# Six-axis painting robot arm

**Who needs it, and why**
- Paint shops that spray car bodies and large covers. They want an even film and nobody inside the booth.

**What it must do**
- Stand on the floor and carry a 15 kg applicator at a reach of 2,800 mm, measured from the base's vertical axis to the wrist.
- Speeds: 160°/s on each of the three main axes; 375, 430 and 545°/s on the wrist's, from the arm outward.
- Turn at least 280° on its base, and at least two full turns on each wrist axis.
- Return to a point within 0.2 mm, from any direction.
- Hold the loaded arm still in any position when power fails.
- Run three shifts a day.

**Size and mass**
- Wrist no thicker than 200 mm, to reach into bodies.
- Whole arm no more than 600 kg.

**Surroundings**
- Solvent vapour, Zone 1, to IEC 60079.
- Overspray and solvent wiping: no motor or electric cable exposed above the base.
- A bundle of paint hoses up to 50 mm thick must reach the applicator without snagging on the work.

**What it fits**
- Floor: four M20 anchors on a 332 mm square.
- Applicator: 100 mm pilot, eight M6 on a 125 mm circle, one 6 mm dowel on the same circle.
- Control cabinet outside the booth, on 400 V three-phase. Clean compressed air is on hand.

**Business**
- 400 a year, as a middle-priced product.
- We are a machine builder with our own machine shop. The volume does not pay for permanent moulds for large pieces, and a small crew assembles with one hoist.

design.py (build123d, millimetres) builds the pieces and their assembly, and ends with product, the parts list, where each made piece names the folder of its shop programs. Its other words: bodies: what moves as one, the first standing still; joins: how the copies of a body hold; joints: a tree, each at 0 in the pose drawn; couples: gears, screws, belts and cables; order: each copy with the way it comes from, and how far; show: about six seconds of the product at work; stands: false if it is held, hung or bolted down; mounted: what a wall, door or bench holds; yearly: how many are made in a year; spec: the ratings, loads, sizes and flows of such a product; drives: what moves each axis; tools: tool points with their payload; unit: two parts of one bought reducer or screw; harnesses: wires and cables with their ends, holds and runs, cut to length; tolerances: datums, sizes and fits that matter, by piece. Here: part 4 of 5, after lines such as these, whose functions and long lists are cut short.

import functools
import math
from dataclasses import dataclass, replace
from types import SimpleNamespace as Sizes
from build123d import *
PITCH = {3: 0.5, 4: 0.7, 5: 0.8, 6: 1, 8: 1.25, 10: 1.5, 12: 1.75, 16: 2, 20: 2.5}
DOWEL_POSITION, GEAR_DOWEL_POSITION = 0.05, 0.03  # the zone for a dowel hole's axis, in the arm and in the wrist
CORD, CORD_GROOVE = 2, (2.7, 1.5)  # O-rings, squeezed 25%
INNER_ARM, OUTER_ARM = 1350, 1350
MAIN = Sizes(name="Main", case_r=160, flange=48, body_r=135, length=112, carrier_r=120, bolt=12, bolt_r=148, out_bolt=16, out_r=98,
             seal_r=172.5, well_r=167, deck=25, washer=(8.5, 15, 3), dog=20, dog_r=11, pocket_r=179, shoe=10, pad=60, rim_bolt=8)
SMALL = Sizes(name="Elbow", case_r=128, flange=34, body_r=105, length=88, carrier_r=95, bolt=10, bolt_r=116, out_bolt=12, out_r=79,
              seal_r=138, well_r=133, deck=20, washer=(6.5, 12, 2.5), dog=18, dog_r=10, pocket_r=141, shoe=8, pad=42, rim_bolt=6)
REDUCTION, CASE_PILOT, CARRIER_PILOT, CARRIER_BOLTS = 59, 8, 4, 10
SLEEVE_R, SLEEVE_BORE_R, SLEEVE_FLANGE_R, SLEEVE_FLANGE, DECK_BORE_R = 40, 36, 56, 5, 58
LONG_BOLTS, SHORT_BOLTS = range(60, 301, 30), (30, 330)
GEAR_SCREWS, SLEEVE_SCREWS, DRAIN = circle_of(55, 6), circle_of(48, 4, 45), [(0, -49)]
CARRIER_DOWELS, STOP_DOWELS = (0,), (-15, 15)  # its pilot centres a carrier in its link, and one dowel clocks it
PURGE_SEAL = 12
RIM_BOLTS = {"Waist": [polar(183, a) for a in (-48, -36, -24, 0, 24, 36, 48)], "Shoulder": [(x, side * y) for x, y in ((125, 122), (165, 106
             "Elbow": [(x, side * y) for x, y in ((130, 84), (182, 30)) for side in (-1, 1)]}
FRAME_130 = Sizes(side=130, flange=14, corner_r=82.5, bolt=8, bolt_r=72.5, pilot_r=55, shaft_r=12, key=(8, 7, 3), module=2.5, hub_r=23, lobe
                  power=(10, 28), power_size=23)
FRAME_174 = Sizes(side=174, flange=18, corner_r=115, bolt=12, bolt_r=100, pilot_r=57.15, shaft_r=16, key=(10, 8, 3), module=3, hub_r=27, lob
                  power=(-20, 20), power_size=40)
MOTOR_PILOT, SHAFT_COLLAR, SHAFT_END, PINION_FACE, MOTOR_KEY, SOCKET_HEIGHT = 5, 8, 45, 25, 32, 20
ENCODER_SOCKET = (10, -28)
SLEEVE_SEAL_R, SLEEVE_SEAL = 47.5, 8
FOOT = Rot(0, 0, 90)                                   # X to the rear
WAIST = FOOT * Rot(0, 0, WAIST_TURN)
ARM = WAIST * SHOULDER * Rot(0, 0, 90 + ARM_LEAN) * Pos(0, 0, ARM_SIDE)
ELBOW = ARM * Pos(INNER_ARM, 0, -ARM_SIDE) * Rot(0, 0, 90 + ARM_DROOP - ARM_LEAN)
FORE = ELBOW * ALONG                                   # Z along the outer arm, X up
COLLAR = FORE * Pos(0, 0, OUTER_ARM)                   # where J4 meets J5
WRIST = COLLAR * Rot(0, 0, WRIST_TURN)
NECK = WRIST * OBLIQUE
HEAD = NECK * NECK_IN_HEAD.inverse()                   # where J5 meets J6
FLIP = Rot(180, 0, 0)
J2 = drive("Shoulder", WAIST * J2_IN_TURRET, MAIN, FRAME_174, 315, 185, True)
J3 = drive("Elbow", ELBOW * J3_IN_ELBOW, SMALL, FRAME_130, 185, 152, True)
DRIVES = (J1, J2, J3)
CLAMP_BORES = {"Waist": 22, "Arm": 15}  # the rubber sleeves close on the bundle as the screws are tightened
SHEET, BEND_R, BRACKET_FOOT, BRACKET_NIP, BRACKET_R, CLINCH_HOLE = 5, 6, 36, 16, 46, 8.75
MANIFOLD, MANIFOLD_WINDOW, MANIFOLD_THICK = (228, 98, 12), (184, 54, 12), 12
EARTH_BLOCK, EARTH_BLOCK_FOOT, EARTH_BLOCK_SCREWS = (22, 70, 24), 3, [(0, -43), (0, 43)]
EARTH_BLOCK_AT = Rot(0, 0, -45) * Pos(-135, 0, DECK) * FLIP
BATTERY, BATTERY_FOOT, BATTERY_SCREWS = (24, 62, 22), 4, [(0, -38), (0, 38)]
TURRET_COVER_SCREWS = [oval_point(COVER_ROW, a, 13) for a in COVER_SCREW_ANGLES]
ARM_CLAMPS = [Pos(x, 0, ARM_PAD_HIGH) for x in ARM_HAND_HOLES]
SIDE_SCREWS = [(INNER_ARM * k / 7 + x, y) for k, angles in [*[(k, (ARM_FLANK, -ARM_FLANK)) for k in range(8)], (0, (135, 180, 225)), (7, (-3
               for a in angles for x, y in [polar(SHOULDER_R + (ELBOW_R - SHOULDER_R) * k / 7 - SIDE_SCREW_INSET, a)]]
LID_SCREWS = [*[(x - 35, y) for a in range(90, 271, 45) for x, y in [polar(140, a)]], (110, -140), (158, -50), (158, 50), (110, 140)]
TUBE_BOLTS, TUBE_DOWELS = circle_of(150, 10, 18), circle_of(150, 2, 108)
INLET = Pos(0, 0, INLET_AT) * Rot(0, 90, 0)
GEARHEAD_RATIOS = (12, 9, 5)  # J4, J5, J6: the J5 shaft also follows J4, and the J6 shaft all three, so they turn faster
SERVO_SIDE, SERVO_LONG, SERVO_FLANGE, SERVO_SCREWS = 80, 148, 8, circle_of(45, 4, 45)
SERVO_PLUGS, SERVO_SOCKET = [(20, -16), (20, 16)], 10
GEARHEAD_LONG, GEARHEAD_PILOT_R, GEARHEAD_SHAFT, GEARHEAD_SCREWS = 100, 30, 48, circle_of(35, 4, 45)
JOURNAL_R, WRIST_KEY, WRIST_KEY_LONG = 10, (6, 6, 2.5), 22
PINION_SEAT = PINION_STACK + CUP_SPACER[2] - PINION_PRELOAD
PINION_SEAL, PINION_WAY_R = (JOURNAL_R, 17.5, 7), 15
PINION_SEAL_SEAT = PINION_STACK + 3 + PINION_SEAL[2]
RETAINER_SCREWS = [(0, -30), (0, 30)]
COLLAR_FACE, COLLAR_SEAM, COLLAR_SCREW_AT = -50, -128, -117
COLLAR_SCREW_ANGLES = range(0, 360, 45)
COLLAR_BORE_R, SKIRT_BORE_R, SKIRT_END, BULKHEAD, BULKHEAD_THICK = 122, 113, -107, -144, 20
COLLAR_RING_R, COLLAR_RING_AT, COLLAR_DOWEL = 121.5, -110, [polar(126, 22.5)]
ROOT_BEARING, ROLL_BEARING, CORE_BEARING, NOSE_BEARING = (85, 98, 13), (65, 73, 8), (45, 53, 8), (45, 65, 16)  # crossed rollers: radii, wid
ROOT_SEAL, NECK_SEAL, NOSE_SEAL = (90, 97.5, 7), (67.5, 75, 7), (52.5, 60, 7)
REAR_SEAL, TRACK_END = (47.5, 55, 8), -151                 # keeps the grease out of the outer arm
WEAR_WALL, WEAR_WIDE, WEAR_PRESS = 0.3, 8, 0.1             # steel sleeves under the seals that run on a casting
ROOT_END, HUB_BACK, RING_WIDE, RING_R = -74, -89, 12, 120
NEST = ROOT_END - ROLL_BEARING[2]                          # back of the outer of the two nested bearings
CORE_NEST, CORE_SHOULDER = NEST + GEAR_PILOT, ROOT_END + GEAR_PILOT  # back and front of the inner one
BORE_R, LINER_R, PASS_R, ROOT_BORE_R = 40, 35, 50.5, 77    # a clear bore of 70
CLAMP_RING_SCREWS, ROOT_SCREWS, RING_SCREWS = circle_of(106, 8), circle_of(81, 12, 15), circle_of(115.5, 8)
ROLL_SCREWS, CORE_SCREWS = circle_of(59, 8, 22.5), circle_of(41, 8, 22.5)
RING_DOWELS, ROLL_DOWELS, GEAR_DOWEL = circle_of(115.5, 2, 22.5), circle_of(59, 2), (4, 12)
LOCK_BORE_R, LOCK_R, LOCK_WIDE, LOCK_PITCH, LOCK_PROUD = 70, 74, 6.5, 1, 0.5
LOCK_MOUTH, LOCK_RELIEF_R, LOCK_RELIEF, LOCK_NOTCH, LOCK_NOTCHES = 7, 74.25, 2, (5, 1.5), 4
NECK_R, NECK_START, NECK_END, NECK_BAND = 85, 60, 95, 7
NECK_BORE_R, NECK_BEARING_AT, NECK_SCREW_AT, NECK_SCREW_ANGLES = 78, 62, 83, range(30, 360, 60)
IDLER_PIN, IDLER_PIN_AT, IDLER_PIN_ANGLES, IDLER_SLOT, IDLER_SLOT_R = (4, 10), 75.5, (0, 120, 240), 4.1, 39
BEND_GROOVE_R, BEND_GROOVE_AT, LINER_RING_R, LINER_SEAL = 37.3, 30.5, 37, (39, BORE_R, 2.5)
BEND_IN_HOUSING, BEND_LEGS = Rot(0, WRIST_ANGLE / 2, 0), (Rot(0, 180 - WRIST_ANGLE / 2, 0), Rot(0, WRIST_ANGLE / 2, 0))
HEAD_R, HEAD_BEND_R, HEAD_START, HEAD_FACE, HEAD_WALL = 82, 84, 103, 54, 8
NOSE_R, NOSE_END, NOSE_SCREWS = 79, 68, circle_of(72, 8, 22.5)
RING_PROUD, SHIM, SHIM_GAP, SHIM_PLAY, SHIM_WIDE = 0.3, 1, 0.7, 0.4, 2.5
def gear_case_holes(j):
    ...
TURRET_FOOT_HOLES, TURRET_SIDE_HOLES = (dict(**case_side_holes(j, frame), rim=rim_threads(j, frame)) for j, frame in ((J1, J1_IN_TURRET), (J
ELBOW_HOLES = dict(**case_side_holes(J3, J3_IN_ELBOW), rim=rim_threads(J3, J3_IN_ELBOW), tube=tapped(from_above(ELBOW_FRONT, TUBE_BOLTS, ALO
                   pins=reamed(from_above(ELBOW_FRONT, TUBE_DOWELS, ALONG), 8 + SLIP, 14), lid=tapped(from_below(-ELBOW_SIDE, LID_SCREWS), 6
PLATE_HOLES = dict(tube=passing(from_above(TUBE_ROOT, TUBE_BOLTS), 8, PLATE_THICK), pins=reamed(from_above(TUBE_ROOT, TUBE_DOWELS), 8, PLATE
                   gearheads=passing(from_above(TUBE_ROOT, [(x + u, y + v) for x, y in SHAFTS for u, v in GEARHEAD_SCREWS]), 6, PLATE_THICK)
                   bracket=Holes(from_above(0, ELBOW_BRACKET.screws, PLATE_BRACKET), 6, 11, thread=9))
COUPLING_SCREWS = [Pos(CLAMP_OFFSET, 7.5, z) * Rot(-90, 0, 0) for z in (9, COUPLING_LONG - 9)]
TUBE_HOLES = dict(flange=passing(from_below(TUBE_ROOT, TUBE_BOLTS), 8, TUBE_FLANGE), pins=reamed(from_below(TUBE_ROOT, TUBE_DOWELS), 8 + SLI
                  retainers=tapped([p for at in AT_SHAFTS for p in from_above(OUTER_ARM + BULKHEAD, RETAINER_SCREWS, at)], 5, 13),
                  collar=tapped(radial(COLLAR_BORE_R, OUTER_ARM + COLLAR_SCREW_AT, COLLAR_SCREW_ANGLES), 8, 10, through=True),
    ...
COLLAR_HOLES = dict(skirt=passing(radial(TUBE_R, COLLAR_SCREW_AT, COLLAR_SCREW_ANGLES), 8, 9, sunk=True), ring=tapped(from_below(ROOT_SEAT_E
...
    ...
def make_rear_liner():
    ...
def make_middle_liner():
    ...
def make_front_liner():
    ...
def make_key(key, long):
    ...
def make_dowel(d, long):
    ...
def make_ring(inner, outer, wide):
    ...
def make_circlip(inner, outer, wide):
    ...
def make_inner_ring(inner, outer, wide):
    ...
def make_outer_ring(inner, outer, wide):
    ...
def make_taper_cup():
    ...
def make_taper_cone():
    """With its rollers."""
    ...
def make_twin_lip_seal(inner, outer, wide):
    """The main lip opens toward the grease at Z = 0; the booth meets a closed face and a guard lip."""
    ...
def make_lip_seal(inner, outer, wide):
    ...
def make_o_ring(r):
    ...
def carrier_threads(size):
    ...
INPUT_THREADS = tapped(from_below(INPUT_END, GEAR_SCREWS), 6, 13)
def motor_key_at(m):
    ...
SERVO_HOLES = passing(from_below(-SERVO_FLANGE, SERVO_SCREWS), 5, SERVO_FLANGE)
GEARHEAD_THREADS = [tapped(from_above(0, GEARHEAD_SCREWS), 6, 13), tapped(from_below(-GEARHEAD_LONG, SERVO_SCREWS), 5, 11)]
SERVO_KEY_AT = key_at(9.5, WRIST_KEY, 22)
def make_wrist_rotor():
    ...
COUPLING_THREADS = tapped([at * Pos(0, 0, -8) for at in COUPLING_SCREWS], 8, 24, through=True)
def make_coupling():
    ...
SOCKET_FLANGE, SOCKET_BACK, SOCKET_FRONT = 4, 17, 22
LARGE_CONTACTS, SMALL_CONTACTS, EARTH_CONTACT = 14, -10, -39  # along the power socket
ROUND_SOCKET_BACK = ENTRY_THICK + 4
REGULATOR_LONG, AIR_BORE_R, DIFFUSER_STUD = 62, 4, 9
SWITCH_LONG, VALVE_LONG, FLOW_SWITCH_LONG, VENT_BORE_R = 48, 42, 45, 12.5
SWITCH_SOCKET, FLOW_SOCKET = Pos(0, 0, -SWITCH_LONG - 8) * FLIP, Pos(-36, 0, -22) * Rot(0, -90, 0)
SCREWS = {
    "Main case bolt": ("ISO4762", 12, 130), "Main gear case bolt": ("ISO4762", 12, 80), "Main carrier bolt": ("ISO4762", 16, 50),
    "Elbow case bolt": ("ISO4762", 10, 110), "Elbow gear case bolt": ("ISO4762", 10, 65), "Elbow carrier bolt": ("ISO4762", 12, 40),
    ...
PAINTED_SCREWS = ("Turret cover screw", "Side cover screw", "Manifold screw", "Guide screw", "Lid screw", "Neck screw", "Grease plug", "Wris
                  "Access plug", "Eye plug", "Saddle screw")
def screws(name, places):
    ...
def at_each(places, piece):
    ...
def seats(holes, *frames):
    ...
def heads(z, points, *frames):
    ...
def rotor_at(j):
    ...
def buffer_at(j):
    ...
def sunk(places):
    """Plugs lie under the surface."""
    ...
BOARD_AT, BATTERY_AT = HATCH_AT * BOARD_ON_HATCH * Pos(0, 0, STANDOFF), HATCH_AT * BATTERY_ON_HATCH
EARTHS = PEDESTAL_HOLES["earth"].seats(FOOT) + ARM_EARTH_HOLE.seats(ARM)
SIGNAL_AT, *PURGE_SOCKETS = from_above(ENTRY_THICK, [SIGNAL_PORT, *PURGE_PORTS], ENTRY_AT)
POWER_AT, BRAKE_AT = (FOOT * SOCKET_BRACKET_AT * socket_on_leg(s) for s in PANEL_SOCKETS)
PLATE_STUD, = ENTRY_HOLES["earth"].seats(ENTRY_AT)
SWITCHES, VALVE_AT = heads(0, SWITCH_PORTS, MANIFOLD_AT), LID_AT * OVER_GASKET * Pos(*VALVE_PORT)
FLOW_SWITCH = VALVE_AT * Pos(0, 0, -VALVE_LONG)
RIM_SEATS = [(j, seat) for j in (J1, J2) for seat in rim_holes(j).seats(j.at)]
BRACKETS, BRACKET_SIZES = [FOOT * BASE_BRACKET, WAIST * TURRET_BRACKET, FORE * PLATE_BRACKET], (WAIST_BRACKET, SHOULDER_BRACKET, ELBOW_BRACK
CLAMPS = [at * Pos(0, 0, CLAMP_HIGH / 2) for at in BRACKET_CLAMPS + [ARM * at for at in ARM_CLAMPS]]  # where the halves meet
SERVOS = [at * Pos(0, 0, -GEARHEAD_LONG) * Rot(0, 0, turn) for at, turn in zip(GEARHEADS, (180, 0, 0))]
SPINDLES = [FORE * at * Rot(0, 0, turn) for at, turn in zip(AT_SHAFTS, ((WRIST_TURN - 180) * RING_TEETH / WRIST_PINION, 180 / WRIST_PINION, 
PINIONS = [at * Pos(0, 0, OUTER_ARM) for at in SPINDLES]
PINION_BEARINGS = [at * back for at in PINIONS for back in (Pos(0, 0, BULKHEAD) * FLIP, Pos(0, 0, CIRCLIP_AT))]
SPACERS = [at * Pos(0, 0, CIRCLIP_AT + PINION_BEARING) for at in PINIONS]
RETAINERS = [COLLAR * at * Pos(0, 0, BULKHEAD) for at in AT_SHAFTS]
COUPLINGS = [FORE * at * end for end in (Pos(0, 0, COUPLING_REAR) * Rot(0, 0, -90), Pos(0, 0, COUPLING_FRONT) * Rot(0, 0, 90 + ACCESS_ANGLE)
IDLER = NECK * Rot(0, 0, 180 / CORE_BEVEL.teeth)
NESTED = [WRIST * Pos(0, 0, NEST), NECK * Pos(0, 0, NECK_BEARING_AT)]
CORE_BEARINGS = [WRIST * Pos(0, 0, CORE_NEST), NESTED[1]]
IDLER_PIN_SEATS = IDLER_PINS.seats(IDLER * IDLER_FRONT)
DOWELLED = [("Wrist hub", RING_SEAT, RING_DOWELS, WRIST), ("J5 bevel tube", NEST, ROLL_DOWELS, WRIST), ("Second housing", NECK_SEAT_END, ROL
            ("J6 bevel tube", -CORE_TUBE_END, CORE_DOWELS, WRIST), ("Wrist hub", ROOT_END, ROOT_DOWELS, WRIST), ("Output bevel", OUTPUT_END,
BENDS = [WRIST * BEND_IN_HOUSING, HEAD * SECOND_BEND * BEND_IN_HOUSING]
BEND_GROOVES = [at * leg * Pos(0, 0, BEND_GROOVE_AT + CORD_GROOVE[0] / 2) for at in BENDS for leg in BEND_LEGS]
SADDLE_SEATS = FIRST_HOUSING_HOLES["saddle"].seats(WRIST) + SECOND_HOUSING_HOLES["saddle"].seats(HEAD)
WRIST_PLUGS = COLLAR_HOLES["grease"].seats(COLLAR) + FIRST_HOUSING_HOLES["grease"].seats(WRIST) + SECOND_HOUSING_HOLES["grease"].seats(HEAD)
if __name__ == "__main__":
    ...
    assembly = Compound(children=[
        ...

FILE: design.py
        *at_each(SERVOS, make_wrist_rotor()),  # Wrist rotor
        *screws("Wrist motor screw", seats(SERVO_HOLES, *SERVOS)),  # Wrist motor screw
        *at_each(COUPLINGS, make_coupling()),  # Disc coupling
        *screws("Coupling screw", [at * seat for at in COUPLINGS for seat in COUPLING_SCREWS]),  # Coupling screw
        *at_each([at * Pos(0, 0, DRIVE_TUBE_START) for at in SPINDLES], make_drive_tube()),  # Drive tube
        *at_each([at * SERVO_KEY_AT for at in SERVOS], make_key(WRIST_KEY, WRIST_KEY_LONG)),  # Shaft key
        *at_each([at * Pos(0, 0, -PINION_SEAL_SEAT) for at in RETAINERS], make_lip_seal(PINION_SEAL[0] - 0.2, *PINION_SEAL[1:])),  # Pinion seal
        PINIONS[0] * make_j4_pinion_shaft(),  # J4 pinion shaft-1
        PINIONS[1] * make_j5_pinion_shaft(),  # J5 pinion shaft-1
        PINIONS[2] * make_j6_pinion_shaft(),  # J6 pinion shaft-1
        *at_each(PINION_BEARINGS, make_taper_cone()),  # Pinion bearing inner ring
        *at_each(PINION_BEARINGS, make_taper_cup()),  # Pinion bearing outer ring
        *at_each(SPACERS, make_bearing_spacer()),  # Bearing spacer
        *at_each([at * Pos(0, 0, -PINION_SEAT) for at in RETAINERS], make_cup_spacer()),  # Cup spacer
        *at_each([at * Pos(0, 0, CIRCLIP_AT - CIRCLIP[2]) for at in PINIONS], make_circlip(*CIRCLIP)),  # Circlip
        *at_each(RETAINERS, make_bearing_retainer()),  # Bearing retainer
        *screws("Retainer screw", heads(SHEET, RETAINER_SCREWS, *RETAINERS)),  # Retainer screw

        COLLAR * make_wrist_collar(),  # Wrist collar-1
        COLLAR * Pos(0, 0, COLLAR_RING_AT) * make_o_ring(COLLAR_RING_R),  # Collar O-ring-1
        *at_each(heads(COLLAR_SEAM - 5, COLLAR_DOWEL, COLLAR), make_dowel(3, 10)),  # Collar dowel
        *screws("Collar screw", COLLAR_HOLES["skirt"].seats(COLLAR)),  # Collar screw
        *screws("Wrist grease plug", sunk(WRIST_PLUGS)),  # Wrist grease plug
        COLLAR * Pos(0, 0, BULKHEAD - REAR_SEAL[2]) * make_lip_seal(REAR_SEAL[0] - 0.2, *REAR_SEAL[1:]),  # Rear seal-1
        WRIST * Pos(0, 0, COLLAR_FACE - 1 - WEAR_WIDE) * make_ring(ROOT_SEAL[0] - WEAR_PRESS, ROOT_SEAL[0] + WEAR_WALL, WEAR_WIDE),  # J4 wear sleeve-1
        NECK * Pos(0, 0, HEAD_START - WEAR_WIDE) * make_ring(NECK_SEAL[0] - WEAR_PRESS, NECK_SEAL[0] + WEAR_WALL, WEAR_WIDE),  # J5 wear sleeve-1
        *at_each([p for _, z, points, frame in DOWELLED for p in heads(z - GEAR_DOWEL[1] / 2, points, frame)], make_dowel(*GEAR_DOWEL)),  # Gear dowel
        COLLAR * make_clamp_ring(),  # Clamp ring-1
        *screws("Clamp ring screw", CLAMP_RING_HOLES.seats(COLLAR)),  # Clamp ring screw
        COLLAR * Pos(0, 0, COLLAR_FACE - 8) * make_twin_lip_seal(ROOT_SEAL[0] + WEAR_WALL - 0.2, *ROOT_SEAL[1:]),  # J4 seal-1
        COLLAR * Pos(0, 0, ROOT_END) * make_inner_ring(*ROOT_BEARING),  # J4 bearing inner ring-1
        COLLAR * Pos(0, 0, ROOT_END) * make_outer_ring(*ROOT_BEARING),  # J4 bearing outer ring-1
        WRIST * make_first_housing(),  # First housing-1
        WRIST * make_wrist_hub(),  # Wrist hub-1
        *screws("Hub screw", HUB_HOLES["root"].seats(WRIST)),  # Hub screw
        WRIST * make_j4_ring_gear(),  # J4 ring gear-1
        *screws("Ring gear screw", RING_HOLES.seats(WRIST)),  # Ring gear screw
        *at_each(NESTED, make_inner_ring(*ROLL_BEARING)),  # J5 bearing inner ring
        *at_each(NESTED, make_outer_ring(*ROLL_BEARING)),  # J5 bearing outer ring
        *at_each(CORE_BEARINGS, make_inner_ring(*CORE_BEARING)),  # Core bearing inner ring
        *at_each(CORE_BEARINGS, make_outer_ring(*CORE_BEARING)),  # Core bearing outer ring
        *at_each([WRIST * HUB_LOCK, NECK * NECK_LOCK], make_lock_ring()),  # Lock ring
        *at_each([WRIST * Pos(0, 0, ROOT_END), WRIST * Pos(0, 0, NEST - SHIM), NECK * Pos(0, 0, NECK_SHOULDER)], make_j5_shim()),  # J5 shim
        *at_each([WRIST * Pos(0, 0, CORE_SHOULDER), HEAD * Pos(0, 0, NOSE_SHOULDER - SHIM)], make_j6_shim()),  # J6 shim
        WRIST * FLIP * make_j5_bevel_tube(),  # J5 bevel tube-1
        WRIST * make_j5_spur_gear(),  # J5 spur gear-1
        *screws("J5 gear screw", ROLL_SPUR_HOLES.seats(WRIST)),  # J5 gear screw
        WRIST * FLIP * make_j6_bevel_tube(),  # J6 bevel tube-1
        WRIST * make_j6_spur_gear(),  # J6 spur gear-1
        *screws("J6 gear screw", CORE_SPUR_HOLES.seats(WRIST)),  # J6 gear screw
        NECK * make_neck_sleeve(),  # Neck sleeve-1
        *screws("Neck screw", FIRST_HOUSING_HOLES["neck"].seats(WRIST)),  # Neck screw
        NECK * Pos(0, 0, NECK_END) * make_twin_lip_seal(NECK_SEAL[0] + WEAR_WALL - 0.2, *NECK_SEAL[1:]),  # J5 seal-1
        NECK * HALF_PITCH * make_j5_bevel_ring(),  # J5 bevel ring-1
        *screws("Bevel ring screw", NECK_BEVEL_HOLES.seats(NECK * HALF_PITCH)),  # Bevel ring screw
        IDLER * make_rear_idler(),  # Rear idler-1
        IDLER * IDLER_FRONT * make_front_idler(),  # Front idler-1
        *at_each([at * FLIP for at in IDLER_PIN_SEATS], make_dowel(*IDLER_PIN)),  # Idler pin
        HEAD * make_second_housing(),  # Second housing-1
        HEAD * make_output_bevel(),  # Output bevel-1
        HEAD * Pos(0, 0, NOSE_SHOULDER) * make_inner_ring(*NOSE_BEARING),  # J6 bearing inner ring-1
        HEAD * Pos(0, 0, NOSE_SHOULDER) * make_outer_ring(*NOSE_BEARING),  # J6 bearing outer ring-1
        HEAD * make_nose_ring(),  # Nose ring-1
        *screws("Nose screw", NOSE_HOLES.seats(HEAD)),  # Nose screw
        HEAD * Pos(0, 0, NOSE_END - NOSE_SEAL[2]) * make_twin_lip_seal(NOSE_SEAL[0] - 0.2, *NOSE_SEAL[1:]),  # J6 seal-1
        HEAD * make_tool_flange(),  # Tool flange-1
        *screws("Flange screw", FLANGE_HOLES.seats(HEAD)),  # Flange screw
        *at_each(BENDS, make_liner_bend()),  # Liner bend
        *screws("Saddle screw", SADDLE_SEATS),  # Saddle screw
        *at_each(BEND_GROOVES, make_o_ring(LINER_RING_R)),  # Liner O-ring
        *at_each([at * Pos(0, 0, -LINER_SEAL[2] / 2) for at in BEND_GROOVES], make_ring(*LINER_SEAL)),  # Liner seal
        WRIST * FLIP * make_rear_liner(),  # Rear liner-1
        IDLER * make_middle_liner(),  # Middle liner-1
        HEAD * make_front_liner(),  # Front liner-1
    ])


# ---------------------------------------------------------------- product

def copies(name, count=1, batch=0):
    """The names of so many copies; batch 1 is the next so many."""
    return [f"{name}-{batch * count + k + 1}" for k in range(count)]


def ones(*names):
    return [f"{name}-1" for name in names]


def point(frame, x=0, y=0, z=0):
    return [round(v, 3) for v in (frame * Pos(x, y, z)).position]

def way(frame, x=0, y=0, z=1):
    return [round(v, 6) for v in (frame * Pos(x, y, z)).position - frame.position]


def put(names, frame=None, travel=0):
    """A step of the assembly that comes along the frame's Z; a negative travel comes from the other side."""
    step = {"put": [names] if isinstance(names, str) else names}
    return {**step, "from": way(frame, z=math.copysign(1, travel)), "travel": abs(travel)} if travel else step


def put_each(names, frames, travel):
    return [put(name, frame, travel) for name, frame in zip(names, frames)]


def group(name, *steps):
    return {"group": name, "steps": list(steps)}


def hinge(name, on, moves, frame, travel=None, pose=0):
    joint = {"name": name, "type": "hinge", "on": on, "moves": moves, "at": point(frame), "axis": way(frame)}
    return {**joint, "range": [-travel - pose, travel - pose]} if travel else joint


def bearing(name, k=1):
    return [f"{name} bearing inner ring-{k}", f"{name} bearing outer ring-{k}"]


def threads(*patterns):
    return [{"male": False, "d": h.d, "pitch": PITCH[h.d], "from": point(p), "to": point(p, z=-h.thread)} for h in patterns for p in h.places]


def stud(d, pitch, long, male=True, start=0):
    return [{"male": male, "d": d, "pitch": pitch, "from": [0, 0, start], "to": [0, 0, start + long]}]


def lock_thread(lock):
    return [{"male": False, "d": 2 * LOCK_R, "pitch": LOCK_PITCH, "from": point(lock, z=LOCK_MOUTH), "to": point(lock, z=LOCK_RELIEF - LOCK_PROUD)}]


def made(material, finish, *names, **more):
    return {name: {"folder": name.lower().replace(" ", "_"), "material": material, "finish": finish, **more} for name in names}


def bought(what, material, finish, grams, **more):
    return {"bought": what, "material": material, "finish": finish, "grams": grams, **more}


def reducer_pieces(s, what, case, carrier, shaft):
    return {f"{s.name} reducer case": bought(what, "steel", "blackened steel", case),
            f"{s.name} reducer carrier": bought(what, "steel", "steel", carrier, threads=threads(*carrier_threads(s))),
            f"{s.name} reducer input": bought(what, "steel", "steel", shaft, threads=threads(INPUT_THREADS))}


def motor_pieces(name, rating, brake, stator, rotor):
    what = f"AC servo motor 400 V {rating}, with 24 V spring-applied brake of {brake} N m and absolute encoder"
    return {f"{name} motor": bought(what, "steel", "black paint", stator), f"{name} rotor": bought(what, "steel", "steel", rotor)}


def roller_pieces(name, size, grams):
    what = f"crossed roller bearing {2 * size[0]} x {2 * size[1]} x {size[2]}"
    return {f"{name} bearing {ring} ring": bought(what, "steel", "steel", grams / 2) for ring in ("inner", "outer")}


def seal_piece(inner, outer, wide, grams, more=""):
    return bought(f"FKM rotary shaft seal {2 * inner:g} x {2 * outer:g} x {wide}{more}", "rubber FKM", "dark grey rubber", grams)


def drive_copies(j):
    """The copies of one main drive."""
    k, size = DRIVES.index(j), j.size.name
    n, own, shared = k % 2, j is J2, k // 2
    return Sizes(case=f"{size} reducer case-{n + 1}", carrier=f"{size} reducer carrier-{n + 1}", input=f"{size} reducer input-{n + 1}", gear_case=f"{j.name} gear case-1",
                 dowels=copies("Gear case dowel", 2, k), plugs=copies("Grease plug", 2, k), grease_seal=f"Grease seal-{k + 1}", purge_seal=f"{size} purge seal-{n + 1}",
                 gear="Shoulder gear-1" if own else f"Centre gear-{shared + 1}", gear_screws=copies("Gear screw", len(GEAR_SCREWS), k),
                 sleeve=f"{size} cable sleeve-{n + 1}", sleeve_screws=copies("Sleeve screw", len(SLEEVE_SCREWS), k), motor=f"{j.name} motor-1", rotor=f"{j.name} rotor-1",
                 pinion="Shoulder pinion-1" if own else f"Motor pinion-{shared + 1}", key="Shoulder key-1" if own else f"Motor key-{shared + 1}",
                 set_screw=f"Pinion set screw-{k + 1}", motor_bolts=copies("Shoulder motor bolt", 4) if own else copies("Motor bolt", 4, shared),
                 bolts=copies(f"{size} case bolt", len(LONG_BOLTS), n), short_bolts=copies(f"{size} gear case bolt", len(SHORT_BOLTS), n),
                 carrier_bolts=copies(f"{size} carrier bolt", CARRIER_BOLTS, n), dog=f"{j.name} stop dog-1",
                 buffer=f"{j.name} buffer-1", shoes=copies(f"{size} buffer shoe", 2, n), keeper=f"{j.name} keeper-1", keeper_screws=copies("Keeper screw", 2, k),
                 buffer_screw=f"Buffer set screw-{k + 1}",
                 rim_bolts=copies("Elbow rim bolt", len(RIM_BOLTS[j.name])) if j is J3 else [f"Rim bolt-{i}" for i, (owner, _) in enumerate(RIM_SEATS, 1) if owner is j],
                 stop_dowels=copies("Stop dowel", 2, k), carrier_dowels=copies("Carrier dowel", len(CARRIER_DOWELS), k), bushes=copies("Sleeve bush", 2, k),
                 sleeve_o_ring=f"Sleeve O-ring-{k + 1}", drain=f"Drain plug-{k + 1}",
                 washers=copies(f"{size} washer", CARRIER_BOLTS, n), o_ring=f"{size} O-ring-{n + 1}", motor_o_ring="Shoulder O-ring-1" if own else f"Motor O-ring-{shared + 1}")


D1, D2, D3 = MAIN_COPIES = [drive_copies(j) for j in DRIVES]
WRIST_AXES = ("J4", "J5", "J6")
BRACKET_NAMES, BRACKET_HOLDS = ones("Waist bracket", "Shoulder bracket", "Elbow bracket"), ((0,), (1, 2), (3,))
CLAMP_NAMES = [copies(f"{size} harness clamp", 2, k) for size, count in (("Waist", 2), ("Arm", 4)) for k in range(count)]  # lower half, upper half


def case_side(c):
    return [c.case, c.gear_case, *c.dowels, *c.plugs, c.grease_seal, c.motor, *c.motor_bolts, *c.bolts, *c.short_bolts, *c.rim_bolts, c.dog, *c.stop_dowels, c.o_ring, c.motor_o_ring]


def output_side(c):
    return [c.carrier, c.purge_seal, c.sleeve, *c.sleeve_screws, c.sleeve_o_ring, *c.bushes, c.drain, *c.carrier_bolts, *c.carrier_dowels, *c.washers,
            c.buffer, *c.shoes, c.keeper, *c.keeper_screws, c.buffer_screw]


def clamp_copies(*clamps):
    return [name for k in clamps for name in (*CLAMP_NAMES[k], *copies("Clamp screw", 2, k))]


def bracket_nuts(k):
    return [nut for n in BRACKET_HOLDS[k] for nut in copies("Clamp nut", 2, n)]


def bracket_copies(k):
    return [BRACKET_NAMES[k], *copies("Bracket screw", 2, k), *bracket_nuts(k), *clamp_copies(*BRACKET_HOLDS[k])]


def bracket_steps(k):
    return [group(f"bracket {k + 1}", put(BRACKET_NAMES[k]), put(bracket_nuts(k), CLAMPS[BRACKET_HOLDS[k][0]], -15)),
            put(f"@bracket {k + 1}", BRACKETS[k], 300), put(copies("Bracket screw", 2, k), BRACKETS[k], 30)]


def drive_steps(j, c):
    """A drive is built on the bench and bolted to its link as one."""
    shaft = rotor_at(j)
    return [group(f"{j.name} drive", put([c.case, c.carrier, c.input]), put([*c.carrier_dowels, *c.stop_dowels, c.drain, c.sleeve_o_ring], j.at, 30),
                  group(f"{j.name} sleeve", put(c.sleeve), put(c.bushes[0], j.at, 80), put(c.bushes[1], j.at, -80)),
                  put(f"@{j.name} sleeve", j.at, 200), put(c.sleeve_screws, j.at, 30),
                  put(c.gear, j.at, -60), put(c.gear_screws, j.at, -60), put(c.o_ring, j.at, -60),
                  group(f"{j.name} gear case", put(c.gear_case), put(c.grease_seal, j.at, 60), put(c.dowels, j.at, -30),
                        *put_each(c.plugs, gear_case_holes(j)["grease"].seats(j.at), 20)),
                  put(f"@{j.name} gear case", j.at, -80), put(c.dog, j.at, 90), put(c.short_bolts, j.at, 130),
                  group(f"{j.name} motor", put([c.motor, c.rotor]), put(c.key, shaft * motor_key_at(j.motor), 20), put(c.pinion, shaft, 50),
                        put(c.set_screw, shaft * motor_key_at(j.motor), 20), put(c.motor_o_ring, shaft, 60)),
                  put(f"@{j.name} motor", j.at, -300), put(c.motor_bolts, j.at, -60)),
            put(f"@{j.name} drive", j.at, 360), put([*c.bolts, *c.rim_bolts], j.at, 200)]


def carrier_steps(j, c, travel):
    return [put(c.washers, j.at, travel), put(c.carrier_bolts, j.at, travel),
            group(f"{j.name} buffer", put(c.buffer), *put_each(c.shoes, [buffer_at(j) * at for at in shoe_places(j)], 20)),
            put(f"@{j.name} buffer", j.at, travel + 30), put(c.keeper, j.at, travel), put([*c.keeper_screws, c.buffer_screw], j.at, travel)]


def coupling_steps(k, travel):
    return [put(f"Disc coupling-{k + 1}", FORE, travel), put(copies("Coupling screw", 2, k), COUPLINGS[k] * COUPLING_SCREWS[0], 40)]


def shaft_steps():
    """The drive tubes are threaded through the steady on the conduit, and go onto the gearheads with it."""
    return [group("shafts", put("Hose conduit-1"), put("Conduit flange-1", FORE * INLET, 20), put("Shaft steady-1", FORE, 140), put(copies("Drive tube", 3), FORE, -60),
                  *[step for k in range(6) for step in coupling_steps(k, 40 if k > 2 else -40)]),
            put("@shafts", FORE, 60)]


def pinion_steps(k):
    at, n = SPINDLES[k], k + 1
    return [group(f"pinion {n}", put(f"{WRIST_AXES[k]} pinion shaft-1"), put(f"Bearing retainer-{n}", at, -100), put(bearing("Pinion", 2 * k + 1), at, -100),
                  put(f"Bearing spacer-{n}", at, -90), put(bearing("Pinion", 2 * k + 2), at, -70), put(f"Circlip-{n}", at, -50)),
            put(f"Pinion seal-{n}", at, 110), put(f"Cup spacer-{n}", at, 100), put(f"@pinion {n}", at, 140), put(copies("Retainer screw", 2, k), at, 60)]


def bevel_room_copies(k):
    return [f"Liner bend-{k + 1}", *copies("Liner O-ring", 2, k), *copies("Liner seal", 2, k), *copies("Saddle screw", 2, k), *copies("Wrist grease plug", 2, k + 1)]


def bend_steps(k):
    """A bend slides onto its saddle; its screws are tightened once both gears have centred it."""
    legs = [BENDS[k] * leg for leg in BEND_LEGS]
    return [group(f"bend {k + 1}", put(f"Liner bend-{k + 1}"), *put_each(copies("Liner O-ring", 2, k), legs, 20), *put_each(copies("Liner seal", 2, k), legs, 20)),
            put(f"@bend {k + 1}", legs[0], 150), put(copies("Saddle screw", 2, k), SADDLE_SEATS[2 * k], 40)]


WHITE = "#f7f7f5 paint"


# ---------------------------------------------------------------- wiring

AXES = ("J1", "J2", "J3", *WRIST_AXES)
PHASES, BRAKE_CORES, BRAKE_WIRE = {"U": "brown", "V": "black", "W": "grey"}, {"BK+": "red", "BK-": "blue"}, (0.5, 0.9)
POWER_PLUGS = [*[f"M{j.motor.power_size} 6" for j in DRIVES], *["Mini-Fit 2x3"] * 3]
PIN_ORDERS = {"M23 6": ("U", "V", "PE", "BK+", "BK-", "W"),  # 1, 2, earth, 4, 5, 6
              "M40 6": ("U", "V", "W", "PE", "BK+", "BK-"),  # U, V, W, earth, +, -
              "Mini-Fit 2x3": ("U", "V", "W", "PE", "BK+", "BK-")}
MOTOR_WIRES = [(4, 10), (10, 29), (1.5, 7.2), *[(0.75, 2.2)] * 3]  # mm2, and amps at stall torque
POWER_CONTACTS = {40: AXES[:2], 16: AXES[2:]}  # the axes on the power socket's contacts of each rating
ENCODER_CORES = [("+5V", "red", 0.08), ("GND", "black", 0.08), ("SD{}_P", "blue", 0.01), ("SD{}_N", "white", 0.01), ("VBAT", "orange", 0.001), ("SCREEN", "grey", 0)]
ENCODER_HEADERS = {"J4": (1, 2), "J2": (3, 4, 5, 6)}  # the axes on each header of the board
SIGNAL_NETS = ["+5V_IN", "GND", "+5V_IN", "GND", *[f"SD{axis}_{side}" for axis in range(1, 7) for side in "PN"], "SCREEN"]
PURGE_LOOPS, SWITCH_PINS = ("LOW1", "LOW2", "HIGH"), {"A": 1, "B": 4}  # a switch on an M8 plug closes 1 to 4
LAID, CLAMPED = "Hose inlet plug-1", "Clamp screw-12"


def plug(on, by, frame, out=1, **more):
    return {"on": on, "by": by, "at": point(frame), "out": way(frame, z=out), "row": way(frame, y=1, z=0), **more}


def motor_plugs():
    ends = {}
    for axis, j, c, power in zip(AXES, DRIVES, MAIN_COPIES, POWER_PLUGS):
        for part, by, at in (("power", power, j.motor.power), ("encoder", "M12 8", ENCODER_SOCKET)):
            ends[f"{axis} {part}"] = plug(c.motor, by, j.motor_at * Pos(*at, -j.length - SOCKET_HEIGHT), -1, keyed=f"coding and label {axis}", after=CLAMPED)
    for k, (axis, servo) in enumerate(zip(WRIST_AXES, SERVOS)):
        for part, by, at in zip(("power", "encoder"), (POWER_PLUGS[-1], "Micro-Fit 2x3"), SERVO_PLUGS):
            ends[f"{axis} {part}"] = plug(f"Wrist motor-{k + 1}", by, servo * Pos(*at, -SERVO_LONG - SERVO_SOCKET), -1, keyed=f"colour and label {axis}")
    return ends


def earth_wire(start, end, mm2):
    return ["PE", start, end, f"{mm2} mm2 flex PTFE green-yellow"]


def motor_pin(axis, net):
    return f"{axis} power.{PIN_ORDERS[POWER_PLUGS[AXES.index(axis)]].index(net) + 1}"


def motor_wires():
    """Each motor has three phases from the power socket, a pair from the brake socket, and an earth from the earth block; so has the inner arm, which carries no motor."""
    wires = []
    for end, axes, cores in (*[(f"power {amps} A", axes, PHASES) for amps, axes in POWER_CONTACTS.items()], ("brakes", AXES, BRAKE_CORES)):
        for pin, (axis, net) in enumerate(((axis, net) for axis in axes for net in cores), 1):
            mm2, amps = MOTOR_WIRES[AXES.index(axis)] if net in PHASES else BRAKE_WIRE
            wires.append([f"{axis}_{net}", f"{end}.{pin}", motor_pin(axis, net), f"{mm2} mm2 flex PTFE 600 V {cores[net]}", amps])
    earths = [(motor_pin(axis, "PE"), mm2) for axis, (mm2, _) in zip(AXES, MOTOR_WIRES)] + [("arm earth.1", 2.5)]
    return wires + [earth_wire(f"earth block.{pin}", *earth) for pin, earth in enumerate(earths, 1)]


def ring(screw, size, at):
    return {"on": screw, "by": f"ring M{size}", "at": point(at), "out": way(at, x=1, z=0), "row": way(at)}


def branch(start, long, frame, points, end, cover=None):
    via = [start, long, *[point(frame, *p) for p in points], end]
    return {"via": via, "cover": cover} if cover else via


# The harness is threaded from the elbow down, bare contacts first, and laid in the open clamps. Across each joint its wires lie loose in a braid.
ARM_HARNESS = {
    "name": "Arm", "after": LAID,
    "ends": {
        **{f"power {amps} A": plug("Socket bracket-1", f"heavy-duty {len(PHASES) * len(axes)}", POWER_AT * Pos(x, 0, -SOCKET_BACK), -1, drawn="Power socket-1", fitted_in_place=True, amps=amps)
           for (amps, axes), x in zip(POWER_CONTACTS.items(), (LARGE_CONTACTS, SMALL_CONTACTS))},
        "brakes": plug("Socket bracket-1", "heavy-duty 12", BRAKE_AT * Pos(0, 0, -SOCKET_BACK), -1, drawn="Brake socket-1", fitted_in_place=True, amps=10, keyed="size 3A"),
        "flow socket": plug("Entry plate-1", "M12 8", PURGE_SOCKETS[1] * Pos(0, 0, -ROUND_SOCKET_BACK), -1, drawn="Purge socket-2", fitted_in_place=True, keyed="label FLOW"),
        "flow switch": plug("Flow switch-1", "M8 4", FLOW_SWITCH * FLOW_SOCKET),
        "earth block": plug("Earth block-1", "spring", FOOT * EARTH_BLOCK_AT * Pos(0, 0, EARTH_BLOCK[2]), pitch=9),
        "arm earth": ring("Earth screw-3", 6, EARTHS[2]),
        **{f"encoders {ref}": {"board": "Encoder board-1", "ref": ref} for ref in ENCODER_HEADERS},
        **motor_plugs(),
    },
    "holds": {name: {"by": halves[1], "at": point(at), "along": way(at, x=1, z=0), "after": halves[1]}
              for name, halves, at in zip(("base", "turret", "shoulder", "elbow", "arm low", "arm high"), CLAMP_NAMES, CLAMPS)},
    "runs": [
        branch("power 40 A", 265, FOOT, [(-25, 26, 128), (-62, 18, 85), (-45, 6, 38)], "base", "ties"),
        branch("power 16 A", 245, FOOT, [(-15, 52, 122), (-30, 52, 75), (-18, 28, 36)], "base", "ties"),
        branch("brakes", 220, FOOT, [(0, -76, 115), (-6, -70, 60), (-3, -32, 34)], "base", "ties"),
        branch("flow socket", 285, FOOT, [(140, -55, 100), (85, -32, 48), (30, -10, 30)], "base"),
        branch("earth block", 310, FOOT, [(-98, 88, 105), (-88, 50, 42), (-32, 8, 22)], "base", "ties"),
        branch("arm low", 130, ARM * ARM_CLAMPS[0], [(55, 24, 16)], "arm earth"),
        branch("encoders J2", 290, FOOT, [(-38, 130, 105), (-42, 105, 50), (-20, 40, 24)], "base", "ties"),
        branch("encoders J4", 330, FOOT, [(-42, 120, 135), (-62, 95, 60), (-32, 30, 24)], "base", "ties"),
        branch("base", 720, WAIST, [(0, -10, 200), (-6, -4, 390), (-14, 25, 490), (-19, 110, 545)], "turret", "braid"),
        branch("turret", 655, WAIST, [(-5, 300, 565), (32, 262, 612), (66, 180, 650), (100, 85, 725), (113, 5, 752)], "J1 power", "braid"),
        branch("turret", 580, WAIST, [(2, 290, 562), (44, 246, 600), (78, 170, 640), (108, 105, 700), (115, 55, 722)], "J1 encoder"),
        branch("turret", 360, WAIST, [(-30, 315, 570), (-52, 350, 630), (-58, 335, 688)], "J2 power", "braid"),
        branch("turret", 350, WAIST, [(-14, 295, 580), (-8, 305, 640), (-4, 285, 692)], "J2 encoder"),
        branch("turret", 415, WAIST, [(-38, 305, 555), (-84, 325, 558), (-130, 305, 555)], "shoulder", "braid"),
        branch("shoulder", 1050, ARM, [(0, 0, -110), (0, 0, 70), (35, 0, 128), (110, 0, 135), (260, 0, 104)], "arm low", "braid"),
        branch("arm low", 505, ARM, [], "arm high", "braid"),
        branch("arm high", 895, ARM * Pos(INNER_ARM, 0), [(-260, 0, 104), (-110, 0, 137), (-35, 0, 130), (0, 0, 72), (0, 0, -70), (0, 0, -240)], "elbow", "braid"),
        branch("elbow", 130, ELBOW, [], "flow switch"),
        branch("elbow", 240, ELBOW, [(-20, 50, -140), (-70, 15, -155), (-108, -20, -140)], "J3 power", "braid"),
        branch("elbow", 205, ELBOW, [(-20, 54, -136), (-65, 48, -142), (-106, 32, -118)], "J3 encoder"),
        branch("elbow", 270, ELBOW, [(-20, 66, -132), (-70, 92, -112), (-98, 106, -60), (-88, 110, -22)], "J4 power", "braid"),
        branch("elbow", 345, ELBOW, [(-20, 72, -136), (-80, 100, -115), (-118, 110, -48), (-102, 111, 8)], "J4 encoder"),
        branch("elbow", 360, ELBOW, [(-10, 40, -148), (-35, -15, -155), (-70, -70, -130), (-103, -90, -80), (-92, -97, -36)], "J5 power", "braid"),
        branch("elbow", 360, ELBOW, [(-5, 40, -152), (-20, -20, -158), (-55, -78, -142), (-98, -98, -112), (-96, -98, -70)], "J5 encoder"),
        branch("elbow", 450, ELBOW, [(-14, 40, -145), (-45, -15, -145), (-85, -68, -108), (-122, -100, -50), (-120, -104, 20), (-92, -100, 57)], "J6 power", "braid"),
        branch("elbow", 460, ELBOW, [(-10, 44, -152), (-30, -20, -150), (-75, -82, -120), (-120, -115, -55), (-108, -105, 15)], "J6 encoder"),
    ],
    "wires": motor_wires(),
    "cables": [
        *[{"kind": "3x2x0.08 screened twisted-pair robot cable", "d": 4, "from": f"encoders {ref}", "to": f"J{axis} encoder",
           "cores": [[net.format(axis), str(k * len(ENCODER_CORES) + pin), str(pin), colour, amps] for pin, (net, colour, amps) in enumerate(ENCODER_CORES, 1)]}
          for ref, axes in ENCODER_HEADERS.items() for k, axis in enumerate(axes)],
        # The earthed screen parts the intrinsically safe loop from the other wires; on pins 7 and 8, swapped purge plugs leave all loops open
        {"kind": "2x0.14 screened robot cable, blue", "d": 3.5, "from": "flow socket", "to": "flow switch",
         "cores": [[f"FLOW_{side}", str(k), str(pin), colour, 0.01] for k, ((side, pin), colour) in enumerate(zip(SWITCH_PINS.items(), ("brown", "black")), 7)]},
    ],
}
# The power socket's earth contact makes first and breaks last. It earths the pedestal, which carries the earth block on bare metal and earths the entry plate.
EARTH_HARNESSES = [
    {"name": name, "after": LAID, "ends": {"start": start, "stud": end}, "runs": [branch("start", long, FOOT, via, "stud")], "wires": [earth_wire("start.1", "stud.1", mm2)]}
    for name, start, end, mm2, long, via in (
        ("Main earth", plug("Power socket-1", "ferrule", POWER_AT * Pos(EARTH_CONTACT, 0, -SOCKET_BACK), -1), ring("Earth screw-2", 6, EARTHS[1] * Rot(0, 0, 88)), 10, 110, []),
        ("Plate earth", ring("Earth screw-1", 6, EARTHS[0] * Rot(0, 0, -50)), ring("Bonding screw-1", 4, PLATE_STUD * Rot(0, 0, 40)), 2.5, 125, []))]
SIGNAL_HARNESS = {
    "name": "Signal", "after": LAID,
    "ends": {"board": {"board": "Encoder board-1", "ref": "J1"},
             "socket": plug("Entry plate-1", "M23 17", SIGNAL_AT * Pos(0, 0, -ROUND_SOCKET_BACK), -1, drawn="Signal socket-1", fitted_in_place=True)},
    "runs": [branch("board", 250, FOOT, [(62, 112, 135), (125, 72, 142)], "socket")],
    "cables": [{"kind": "9x2x0.14 screened twisted-pair cable", "d": 7, "from": "board", "to": "socket",
                "cores": [[net, str(pin), str(pin), ("black", "white")[pin % 2], 0.25 if pin < 5 else 0.01] for pin, net in enumerate(SIGNAL_NETS, 1)]}],
}
# The intrinsically safe pressure loops have a socket and a blue harness of their own, away from all other wires
PURGE_HARNESS = {
    "name": "Purge switches", "after": LAID,
    "ends": {"socket": plug("Entry plate-1", "M12 8", PURGE_SOCKETS[0] * Pos(0, 0, -ROUND_SOCKET_BACK), -1, drawn="Purge socket-1", fitted_in_place=True),
             **{loop: plug(switch, "M8 4", at * SWITCH_SOCKET, keyed=f"label {loop}") for loop, switch, at in zip(PURGE_LOOPS, copies("Purge switch", 3), SWITCHES)}},
    "holds": {"fork": {"at": point(FOOT, 100, -85, 70), "along": way(FOOT, -0.96, -0.28, 0)}},
    "runs": [branch("socket", 105, FOOT, [], "fork", "blue braid"), *[["fork", long, loop] for loop, long in zip(PURGE_LOOPS, (210, 180, 150))]],
    "wires": [[f"{loop}_{side}", f"socket.{2 * k + n}", f"{loop}.{pin}", "AWG24 blue", 0.01] for k, loop in enumerate(PURGE_LOOPS) for n, (side, pin) in enumerate(SWITCH_PINS.items(), 1)],
}
BATTERY_HARNESS = {
    "name": "Battery", "after": LAID,
    "ends": {"board": {"board": "Encoder board-1", "ref": "J3"}, "battery": plug("Encoder battery-1", "lead", BATTERY_AT * Pos(0, 20, BATTERY[2]), pitch=4)},
    "runs": [{"via": ["battery", 95, "board"], "cover": "twisted"}],
    "wires": [["BAT+", "battery.1", "board.1", "AWG24 red", 0.001], ["GND", "battery.2", "board.2", "AWG24 black", 0.001]],
}


def dowelled(position, *patterns):
    """Holds a piece's dowel holes to a position."""
    return {"features": [{"at": point(p, z=-2), "d": h.d, "position": position} for h in patterns for p in h.places]}


TOLERANCES = {
    **{f"{j.name} gear case": dowelled(DOWEL_POSITION, gear_case_holes(j)["dowels"]) for j in DRIVES},
    **{name: dowelled(DOWEL_POSITION, *patterns) for name, *patterns in (
        ("Turret", TURRET_FOOT_HOLES["dowels"], TURRET_SIDE_HOLES["dowels"]), ("Elbow housing", ELBOW_HOLES["dowels"], ELBOW_HOLES["pins"]),
        ("Motor plate", PLATE_HOLES["pins"]), ("Outer arm tube", TUBE_HOLES["pins"]))},
    **{name: dowelled(GEAR_DOWEL_POSITION, *patterns) for name, *patterns in (
        ("Wrist hub", HUB_HOLES["dowels"], HUB_HOLES["pins"]), ("J4 ring gear", RING_PINS), ("First housing", FIRST_HOUSING_HOLES["dowels"]),
        ("J5 bevel tube", ROLL_TUBE_PINS), ("J5 spur gear", ROLL_SPUR_PINS), ("J6 bevel tube", CORE_TUBE_PINS), ("J6 spur gear", CORE_SPUR_PINS),
        ("Second housing", SECOND_HOUSING_HOLES["dowels"]), ("J5 bevel ring", NECK_BEVEL_PINS), ("Output bevel", OUTPUT_BEVEL_PINS), ("Tool flange", FLANGE_PINS))},
}

product = {
    "name": "Six-axis painting robot",
    "yearly": 400,
    "pieces": {
        **made("ductile iron", WHITE, "Pedestal"),
        **made("aluminium A356", WHITE, "Turret", "Turret cover", "Inner arm", "Side cover", "Elbow housing", "Outer arm tube", "First housing", "Second housing"),
        **made("aluminium 6061-T6", WHITE, "Waist gear case", "Shoulder gear case", "Elbow gear case", "Motor plate", "Purge manifold", "Hose guide", "Wrist collar", "Nose ring"),
        **made("aluminium 6061-T6", WHITE, "Neck sleeve", threads=lock_thread(NECK_LOCK)),
        **made("aluminium 5052-H32", WHITE, "Elbow lid"),
        **made("mild steel S235", WHITE, "Entry plate", "Service hatch"),
        **made("mild steel S235", "zinc steel", "Sole plate", "Clamp ring"),
        **made("structural steel S355", "zinc steel", "Waist bracket", "Shoulder bracket", "Elbow bracket", "Socket bracket", "Bearing retainer",
               "Waist keeper", "Shoulder keeper", "Elbow keeper"),
        **made("structural steel S355", "blackened steel", "Drive tube"),
        **made("steel C45", "blackened steel", "Main cable sleeve", "Elbow cable sleeve", "Bearing spacer"),
        **made("steel C45", "steel", "Cup spacer"),
        **made("steel C45", "blackened steel", "Lock ring", threads=stud(2 * LOCK_R, LOCK_PITCH, LOCK_WIDE)),
        **made("steel C45", "blackened steel", "Wrist hub", threads=lock_thread(HUB_LOCK)),
        **made("alloy steel 42CrMo4", "blackened steel", "Waist stop dog", "Shoulder stop dog", "Elbow stop dog"),
        **made("TPU", "#d8a020 plastic", "Waist buffer", "Shoulder buffer", "Elbow buffer"),  # 55 Shore D
        **made("wear steel 450 HB", "steel", "Main buffer shoe", "Elbow buffer shoe"),
        **made("alloy steel 42CrMo4", "steel", "Centre gear", "Shoulder gear", "Motor pinion", "Shoulder pinion", "J4 pinion shaft", "J5 pinion shaft", "J6 pinion shaft",
               "J4 ring gear", "J5 spur gear", "J6 spur gear", "J5 bevel tube", "J6 bevel tube", "J5 bevel ring", "Rear idler", "Front idler", "Output bevel"),
        **made("stainless steel 304", "stainless steel", "Tool flange", "Hose conduit", "Conduit flange", "Shaft steady"),
        **made("rubber FKM", "#e8e8e6 rubber", "Sole gasket", "Entry gasket", "Hatch gasket", "Manifold gasket", "Turret gasket", "Side gasket", "Lid gasket"),
        **made("PTFE", "black plastic", "Rear liner", "Middle liner", "Front liner"),  # carbon-filled, static-dissipative
        **made("acetal (POM)", "black plastic", "Sleeve bush"),
        **made("acetal (POM)", "black plastic", "Liner bend"),  # carbon-filled, static-dissipative
        **made("steel C45", "steel", "J5 shim", "J6 shim"),
        **made("FR4", "green plastic", "Encoder board"),
        **reducer_pieces(MAIN, "hollow cycloidal reducer size 65, 59:1, 3430 N m rated, 8600 peak, with main bearings", 16200, 32100, 5100),
        **reducer_pieces(SMALL, "hollow cycloidal reducer size 45, 59:1, 1275 N m rated, 3190 peak, with main bearings", 7100, 13100, 3900),
        **motor_pieces("Waist", "3 kW 4000 rpm, 14 N m stall, 46 peak", 32, 11000, 3000),
        **motor_pieces("Shoulder", "5.5 kW 4000 rpm, 40 N m stall, 115 peak", 35, 25000, 9000),
        **motor_pieces("Elbow", "2.5 kW 4000 rpm, 10 N m stall, 32 peak", 12, 7500, 2200),
        **motor_pieces("Wrist", "750 W 5000 rpm, 2.4 N m stall, 7.2 peak", 2.4, 2500, 600),
        **{f"{axis} gearhead{part}": bought(f"planetary gearbox size 80, {ratio}:1, at least 100 N m, {GEARHEAD_LONG} long with its motor flange", "steel", "steel", grams, **more)
           for axis, ratio in zip(WRIST_AXES, GEARHEAD_RATIOS) for part, grams, more in
           (("", 1900, {"threads": threads(*GEARHEAD_THREADS)}), (" input", 180, {}), (" output", 420, {}))},
        **roller_pieces("J4", ROOT_BEARING, 640), **roller_pieces("J5", ROLL_BEARING, 180), **roller_pieces("Core", CORE_BEARING, 120), **roller_pieces("J6", NOSE_BEARING, 750),
        **{f"Pinion bearing {ring} ring": bought("tapered roller bearing 32004, 20 x 42 x 15", "steel", "steel", grams) for ring, grams in (("inner", 68), ("outer", 30))},
        "Grease seal": seal_piece(SLEEVE_R, SLEEVE_SEAL_R, SLEEVE_SEAL, 25), "Pinion seal": seal_piece(*PINION_SEAL, 8), "Rear seal": seal_piece(*REAR_SEAL, 30),
        # The two large seals are machined to size
        "Main purge seal": seal_piece(MAIN.case_r, MAIN.seal_r, PURGE_SEAL, 200), "Elbow purge seal": seal_piece(SMALL.case_r, SMALL.seal_r, PURGE_SEAL, 150),
        **{f"{axis} seal": seal_piece(*size, grams, ", twin lip, with a solvent-proof PTFE outer face and guard lip")
           for axis, size, grams in zip(WRIST_AXES, (ROOT_SEAL, NECK_SEAL, NOSE_SEAL), (50, 38, 30))},
        "Liner seal": bought(f"PTFE glide ring of a rotary seal for a bore of {2 * BORE_R}, 1 thick", "PTFE", "dark grey plastic", 1.4, flexible=True),  # stretched into its groove
        **{f"{axis} wear sleeve": bought(f"thin wear sleeve for a shaft of {2 * r:g}", "stainless steel", "stainless steel", grams) for axis, r, grams in (("J4", ROOT_SEAL[0], 11), ("J5", NECK_SEAL[0], 8))},
        "Circlip": bought("circlip DIN 471 20 x 1.2", "spring steel", "blackened steel", 2),
        "Motor key": bought("parallel key DIN 6885 A 8 x 7 x 32", "steel", "steel", 13), "Shoulder key": bought("parallel key DIN 6885 A 10 x 8 x 32", "steel", "steel", 19),
        "Shaft key": bought("parallel key DIN 6885 A 6 x 6 x 22", "steel", "steel", 6),
        "Gear case dowel": {"bought": "ISO2338 10x30"}, "Tube dowel": {"bought": "ISO2338 8x35"}, "Idler pin": {"bought": "ISO2338 4x10"},
        "Gear dowel": {"bought": "ISO2338 4x12"}, "Carrier dowel": {"bought": "ISO2338 10x30"}, "Collar dowel": {"bought": "ISO2338 3x10"}, "Clamp nut": {"bought": "CLINCH M6"},
        "Stop dowel": bought("hardened dowel pin ISO 8734 10 x 24", "steel", "steel", 15),
        "Disc coupling": bought("backlash-free disc coupling 60 x 60 with clamp hubs, bores 20 and 25, 80 N m", "aluminium", "aluminium", 360, threads=threads(COUPLING_THREADS)),
        **{f"{s.name} washer": {"bought": f"ISO7089 M{s.out_bolt}"} for s in (MAIN, SMALL)},  # 300 HV
        **{f"{name} O-ring": {"bought": f"ORING {2 * r:g}x{CORD}", "material": "rubber FKM"}
           for name, r in (("Main", MAIN.body_r), ("Elbow", SMALL.body_r), ("Motor", FRAME_130.pilot_r), ("Shoulder", FRAME_174.pilot_r),
                           ("Sleeve", SLEEVE_R), ("Collar", COLLAR_RING_R), ("Liner", LINER_RING_R))},
        **{f"{size} harness clamp": bought(f"half of a cable clamp DIN 3015 group 5 with a rubber sleeve, bore {d}", "PP", "green plastic", 45) for size, d in CLAMP_BORES.items()},
        "Power socket": bought("heavy-duty modular socket in a panel frame, size 16B, 500 V: 6 contacts of 40 A, 12 of 16 A and a leading earth contact for 10 mm2",
                               "PC", "grey plastic", 160),
        "Brake socket": bought("heavy-duty socket in a panel frame, size 3A, 12 contacts, 250 V 10 A", "PC", "grey plastic", 25),
        **{f"{name} gland": bought(f"Ex e cable gland M{d} x 1.5, IP 68, with screen clamp, O-ring and stopping plug", "brass", "nickel", grams, threads=stud(d, 1.5, -ROUND_SOCKET_BACK))
           for name, d, grams in (("Power", 32, 130), ("Brake", 20, 55))},
        "Signal socket": bought("screened M23 panel socket, 17 contacts, 50 V 5 A, M20 x 1.5 with O-ring", "brass", "nickel", 60, threads=stud(20, 1.5, -ROUND_SOCKET_BACK)),
        "Purge socket": bought("blue M12 panel socket for intrinsically safe circuits, 8 contacts, 30 V 2 A, M16 x 1.5 with O-ring", "brass", "nickel", 25,
                               threads=stud(16, 1.5, -ROUND_SOCKET_BACK)),
        "Earth block": bought("earth distribution block with a conducting foot, 7 push-in terminals for 0.5 to 10 mm2, 57 A", "brass", "nickel", 120),
        "Purge regulator": bought("in-line bulkhead air regulator, preset 0.25 MPa, with an orifice for 600 l/min", "aluminium", "aluminium", 110,
                                  threads=[*stud(16, 1.5, 21), *stud(16, 1.5, DIFFUSER_STUD + 3, male=False, start=-REGULATOR_LONG)]),
        "Purge diffuser": bought("sintered air diffuser M16 x 1.5", "brass", "nickel", 80, threads=stud(16, 1.5, -DIFFUSER_STUD)),
        "Regulator nut": bought("bulkhead nut M16 x 1.5", "brass", "nickel", 11, threads=stud(16, 1.5, 6, male=False)),
        "Valve nut": bought("bulkhead nut M32 x 1.5", "brass", "nickel", 14, threads=stud(32, 1.5, 5, male=False)),

        "Purge switch": bought("intrinsically safe differential pressure switch 24 V, 0.1 to 10 kPa, M10 x 1 with sealing ring and filtered reference port", "aluminium", "aluminium", 60,
                               threads=stud(10, 1, MANIFOLD_THICK)),
        "Flow switch": bought("intrinsically safe in-line air flow switch 24 V, closes at 500 l/min, M32 x 1.5 with sealing ring", "aluminium", "aluminium", 130, threads=stud(32, 1.5, 11)),
        "Relief valve": bought("purge relief valve 4.4 kPa with spark arrestor, bore 25, M32 x 1.5 with sealing ring", "aluminium", "aluminium", 140,
                               threads=[*stud(32, 1.5, MANIFOLD_THICK), *stud(32, 1.5, 13, male=False, start=-VALVE_LONG)]),
        "Bursting disc": bought("bursting disc 20 kPa in a holder, bore 25, M32 x 1.5 with sealing ring", "aluminium", "aluminium", 50, threads=stud(32, 1.5, MANIFOLD_THICK)),
        "Encoder battery": bought("certified primary battery pack 3.6 V 3.6 Ah with fuse, in a closed holder", "ABS", "black plastic", 38),
        "Board spacer": bought("nylon spacer 3.4 x 6 x 8", "PA6", "white plastic", 0.2),
        "Hose inlet plug": bought("ribbed blanking plug for a hole of 56", "rubber EPDM", "dark grey rubber", 70),
        **{name: {"bought": f"{standard} M{d}x{long}", **({"finish": WHITE} if name in PAINTED_SCREWS else {})} for name, (standard, d, long) in SCREWS.items()},
    },
    "bodies": {
        "base": ["Pedestal-1"],
        "turret": [*ones("Turret", "Turret cover", "Turret gasket"), *copies("Turret cover screw", len(TURRET_COVER_SCREWS)), *case_side(D1), *case_side(D2),
                   *bracket_copies(1), *copies("Eye plug", 2)],
        "inner arm": [*ones("Inner arm", "Side cover", "Side gasket"), *copies("Side cover screw", len(SIDE_SCREWS)), *output_side(D2), *output_side(D3),
                      *clamp_copies(4, 5), "Earth screw-3", *copies("Eye plug", 2, 1)],
        "outer arm": [*ones("Elbow housing", "Elbow lid", "Lid gasket", "Motor plate", "Outer arm tube", "Hose guide", "Hose inlet plug", "Wrist collar", "Clamp ring", "J4 seal",
                            "J4 bearing outer ring", "Rear seal", "Hose conduit", "Conduit flange", "Shaft steady", "Collar O-ring", "Collar dowel",
                            "Relief valve", "Valve nut", "Flow switch"),
                      *copies("Wrist grease plug", 2), *copies("Conduit screw", 2), *copies("Access plug", 3), *copies("Pinion seal", 3),
                      *case_side(D3), *bracket_copies(2), *copies("Lid screw", len(LID_SCREWS)), *copies("Tube dowel", 2),
                      *copies("Tube bolt", len(TUBE_BOLTS)), *copies("Guide screw", 4), *[f"{axis} gearhead-1" for axis in WRIST_AXES], *copies("Gearhead screw", 12), *copies("Wrist motor", 3),
                      *copies("Wrist motor screw", 12), *copies("Pinion bearing outer ring", 6), *copies("Cup spacer", 3), *copies("Bearing retainer", 3), *copies("Retainer screw", 6),
                      *copies("Collar screw", len(COLLAR_SCREW_ANGLES)), *copies("Clamp ring screw", len(CLAMP_RING_SCREWS))],
        "first housing": [*ones("First housing", "Wrist hub", "J4 ring gear", "J4 bearing inner ring", "Neck sleeve", "J5 seal"), *bevel_room_copies(0),
                          *copies("Hub screw", len(ROOT_SCREWS)), *copies("Ring gear screw", len(RING_SCREWS)), *copies("J5 bearing outer ring", 2), *copies("Lock ring", 2),
                          *copies("Neck screw", len(NECK_SCREW_ANGLES)), "J4 wear sleeve-1", *copies("Gear dowel", 2), *copies("Gear dowel", 4, 2)],
        "second housing": [*ones("Second housing", "J5 bevel ring", "J6 bearing outer ring", "Nose ring", "J6 seal"), "J5 bearing inner ring-2", "Core bearing outer ring-2",
                           *bevel_room_copies(1), *copies("Bevel ring screw", len(ROLL_SCREWS)), *copies("Nose screw", len(NOSE_SCREWS)),
                           "J5 wear sleeve-1", *copies("Gear dowel", 2, 2), "J5 shim-3"],
        "flange": [*ones("Tool flange", "Output bevel", "J6 bearing inner ring", "Front liner"), *copies("Flange screw", len(CORE_SCREWS)), *copies("Gear dowel", 2, 6), "J6 shim-2"],
        **{f"J{k + 1} input": [c.input, c.gear, *c.gear_screws] for k, c in enumerate(MAIN_COPIES)},
        **{f"J{k + 1} rotor": [c.rotor, c.pinion, c.key, c.set_screw] for k, c in enumerate(MAIN_COPIES)},
        **{f"{axis} shaft": [f"{axis} pinion shaft-1", f"{axis} gearhead output-1", *[f"{name}-{k + 1}" for name in ("Drive tube", "Circlip", "Bearing spacer")],
                             *[name for n in (k, k + 3) for name in (f"Disc coupling-{n + 1}", *copies("Coupling screw", 2, n))],
                             *copies("Pinion bearing inner ring", 2, k)] for k, axis in enumerate(WRIST_AXES)},
        **{f"{axis} rotor": [f"Wrist rotor-{k + 1}", f"{axis} gearhead input-1", f"Shaft key-{k + 1}"] for k, axis in enumerate(WRIST_AXES)},
        "J5 tube": [*ones("J5 bevel tube", "J5 spur gear", "J5 bearing inner ring", "Core bearing outer ring"), *copies("J5 gear screw", len(ROLL_SCREWS)), *copies("Gear dowel", 2, 1),
                    *copies("J5 shim", 2)],
        "J6 tube": [*ones("J6 bevel tube", "J6 spur gear", "Core bearing inner ring", "Rear liner"), *copies("J6 gear screw", len(CORE_SCREWS)), *copies("Gear dowel", 2, 3), "J6 shim-1"],
        "J6 idler": ["Rear idler-1", "Front idler-1", "Core bearing inner ring-2", "Middle liner-1", *copies("Idler pin", 3)],
    },
    "joins": [
        *[[part, c.gear_case, "press"] for c in MAIN_COPIES for part in (c.grease_seal, *c.dowels)],
        *[[c.purge_seal, link, "press"] for c, link in zip(MAIN_COPIES, ones("Pedestal", "Inner arm", "Inner arm"))],
        *[[dowel, "Motor plate-1", "press"] for dowel in copies("Tube dowel", 2)],
        *[[f"Disc coupling-{k + end}", shaft, "clamp"] for k, axis in enumerate(WRIST_AXES, 1)
          for end, shaft in ((0, f"{axis} gearhead output-1"), (0, f"Drive tube-{k}"), (3, f"Drive tube-{k}"), (3, f"{axis} pinion shaft-1"))],
        *[[plate, "Hose conduit-1", "weld"] for plate in ones("Conduit flange", "Shaft steady")],  # TIG, in a jig
        *[[part, seat, "press"] for c in MAIN_COPIES for parts, seat in ((c.carrier_dowels, c.carrier), (c.stop_dowels, c.case)) for part in parts],
        *[[bush, c.sleeve, "snap"] for c in MAIN_COPIES for bush in c.bushes],
        *[[part, "Outer arm tube-1", "press"] for part in ("Collar dowel-1", *copies("Pinion seal", 3))],
        *[[f"Circlip-{k + 1}", f"{axis} pinion shaft-1", "snap"] for k, axis in enumerate(WRIST_AXES)],
        ["J4 seal-1", "Wrist collar-1", "press"], ["J5 seal-1", "Neck sleeve-1", "press"], ["J6 seal-1", "Nose ring-1", "press"],
        ["Rear idler-1", "Front idler-1", "press"], *[[pin, "Front idler-1", "press"] for pin in copies("Idler pin", 3)],
        ["Rear seal-1", "Outer arm tube-1", "press"], ["J4 wear sleeve-1", "First housing-1", "press"], ["J5 wear sleeve-1", "Second housing-1", "press"],
        *[[f"Gear dowel-{n}", f"{seat}-1", "press"] for n, seat in enumerate((seat for seat, _, points, _ in DOWELLED for _ in points), 1)],
        *[[nut, bracket, "press"] for k, bracket in enumerate(BRACKET_NAMES) for nut in bracket_nuts(k)],
        *[[shoe, c.buffer, "glue"] for c in MAIN_COPIES for shoe in c.shoes],
        ["Hose inlet plug-1", "Outer arm tube-1", "press"],
    ],
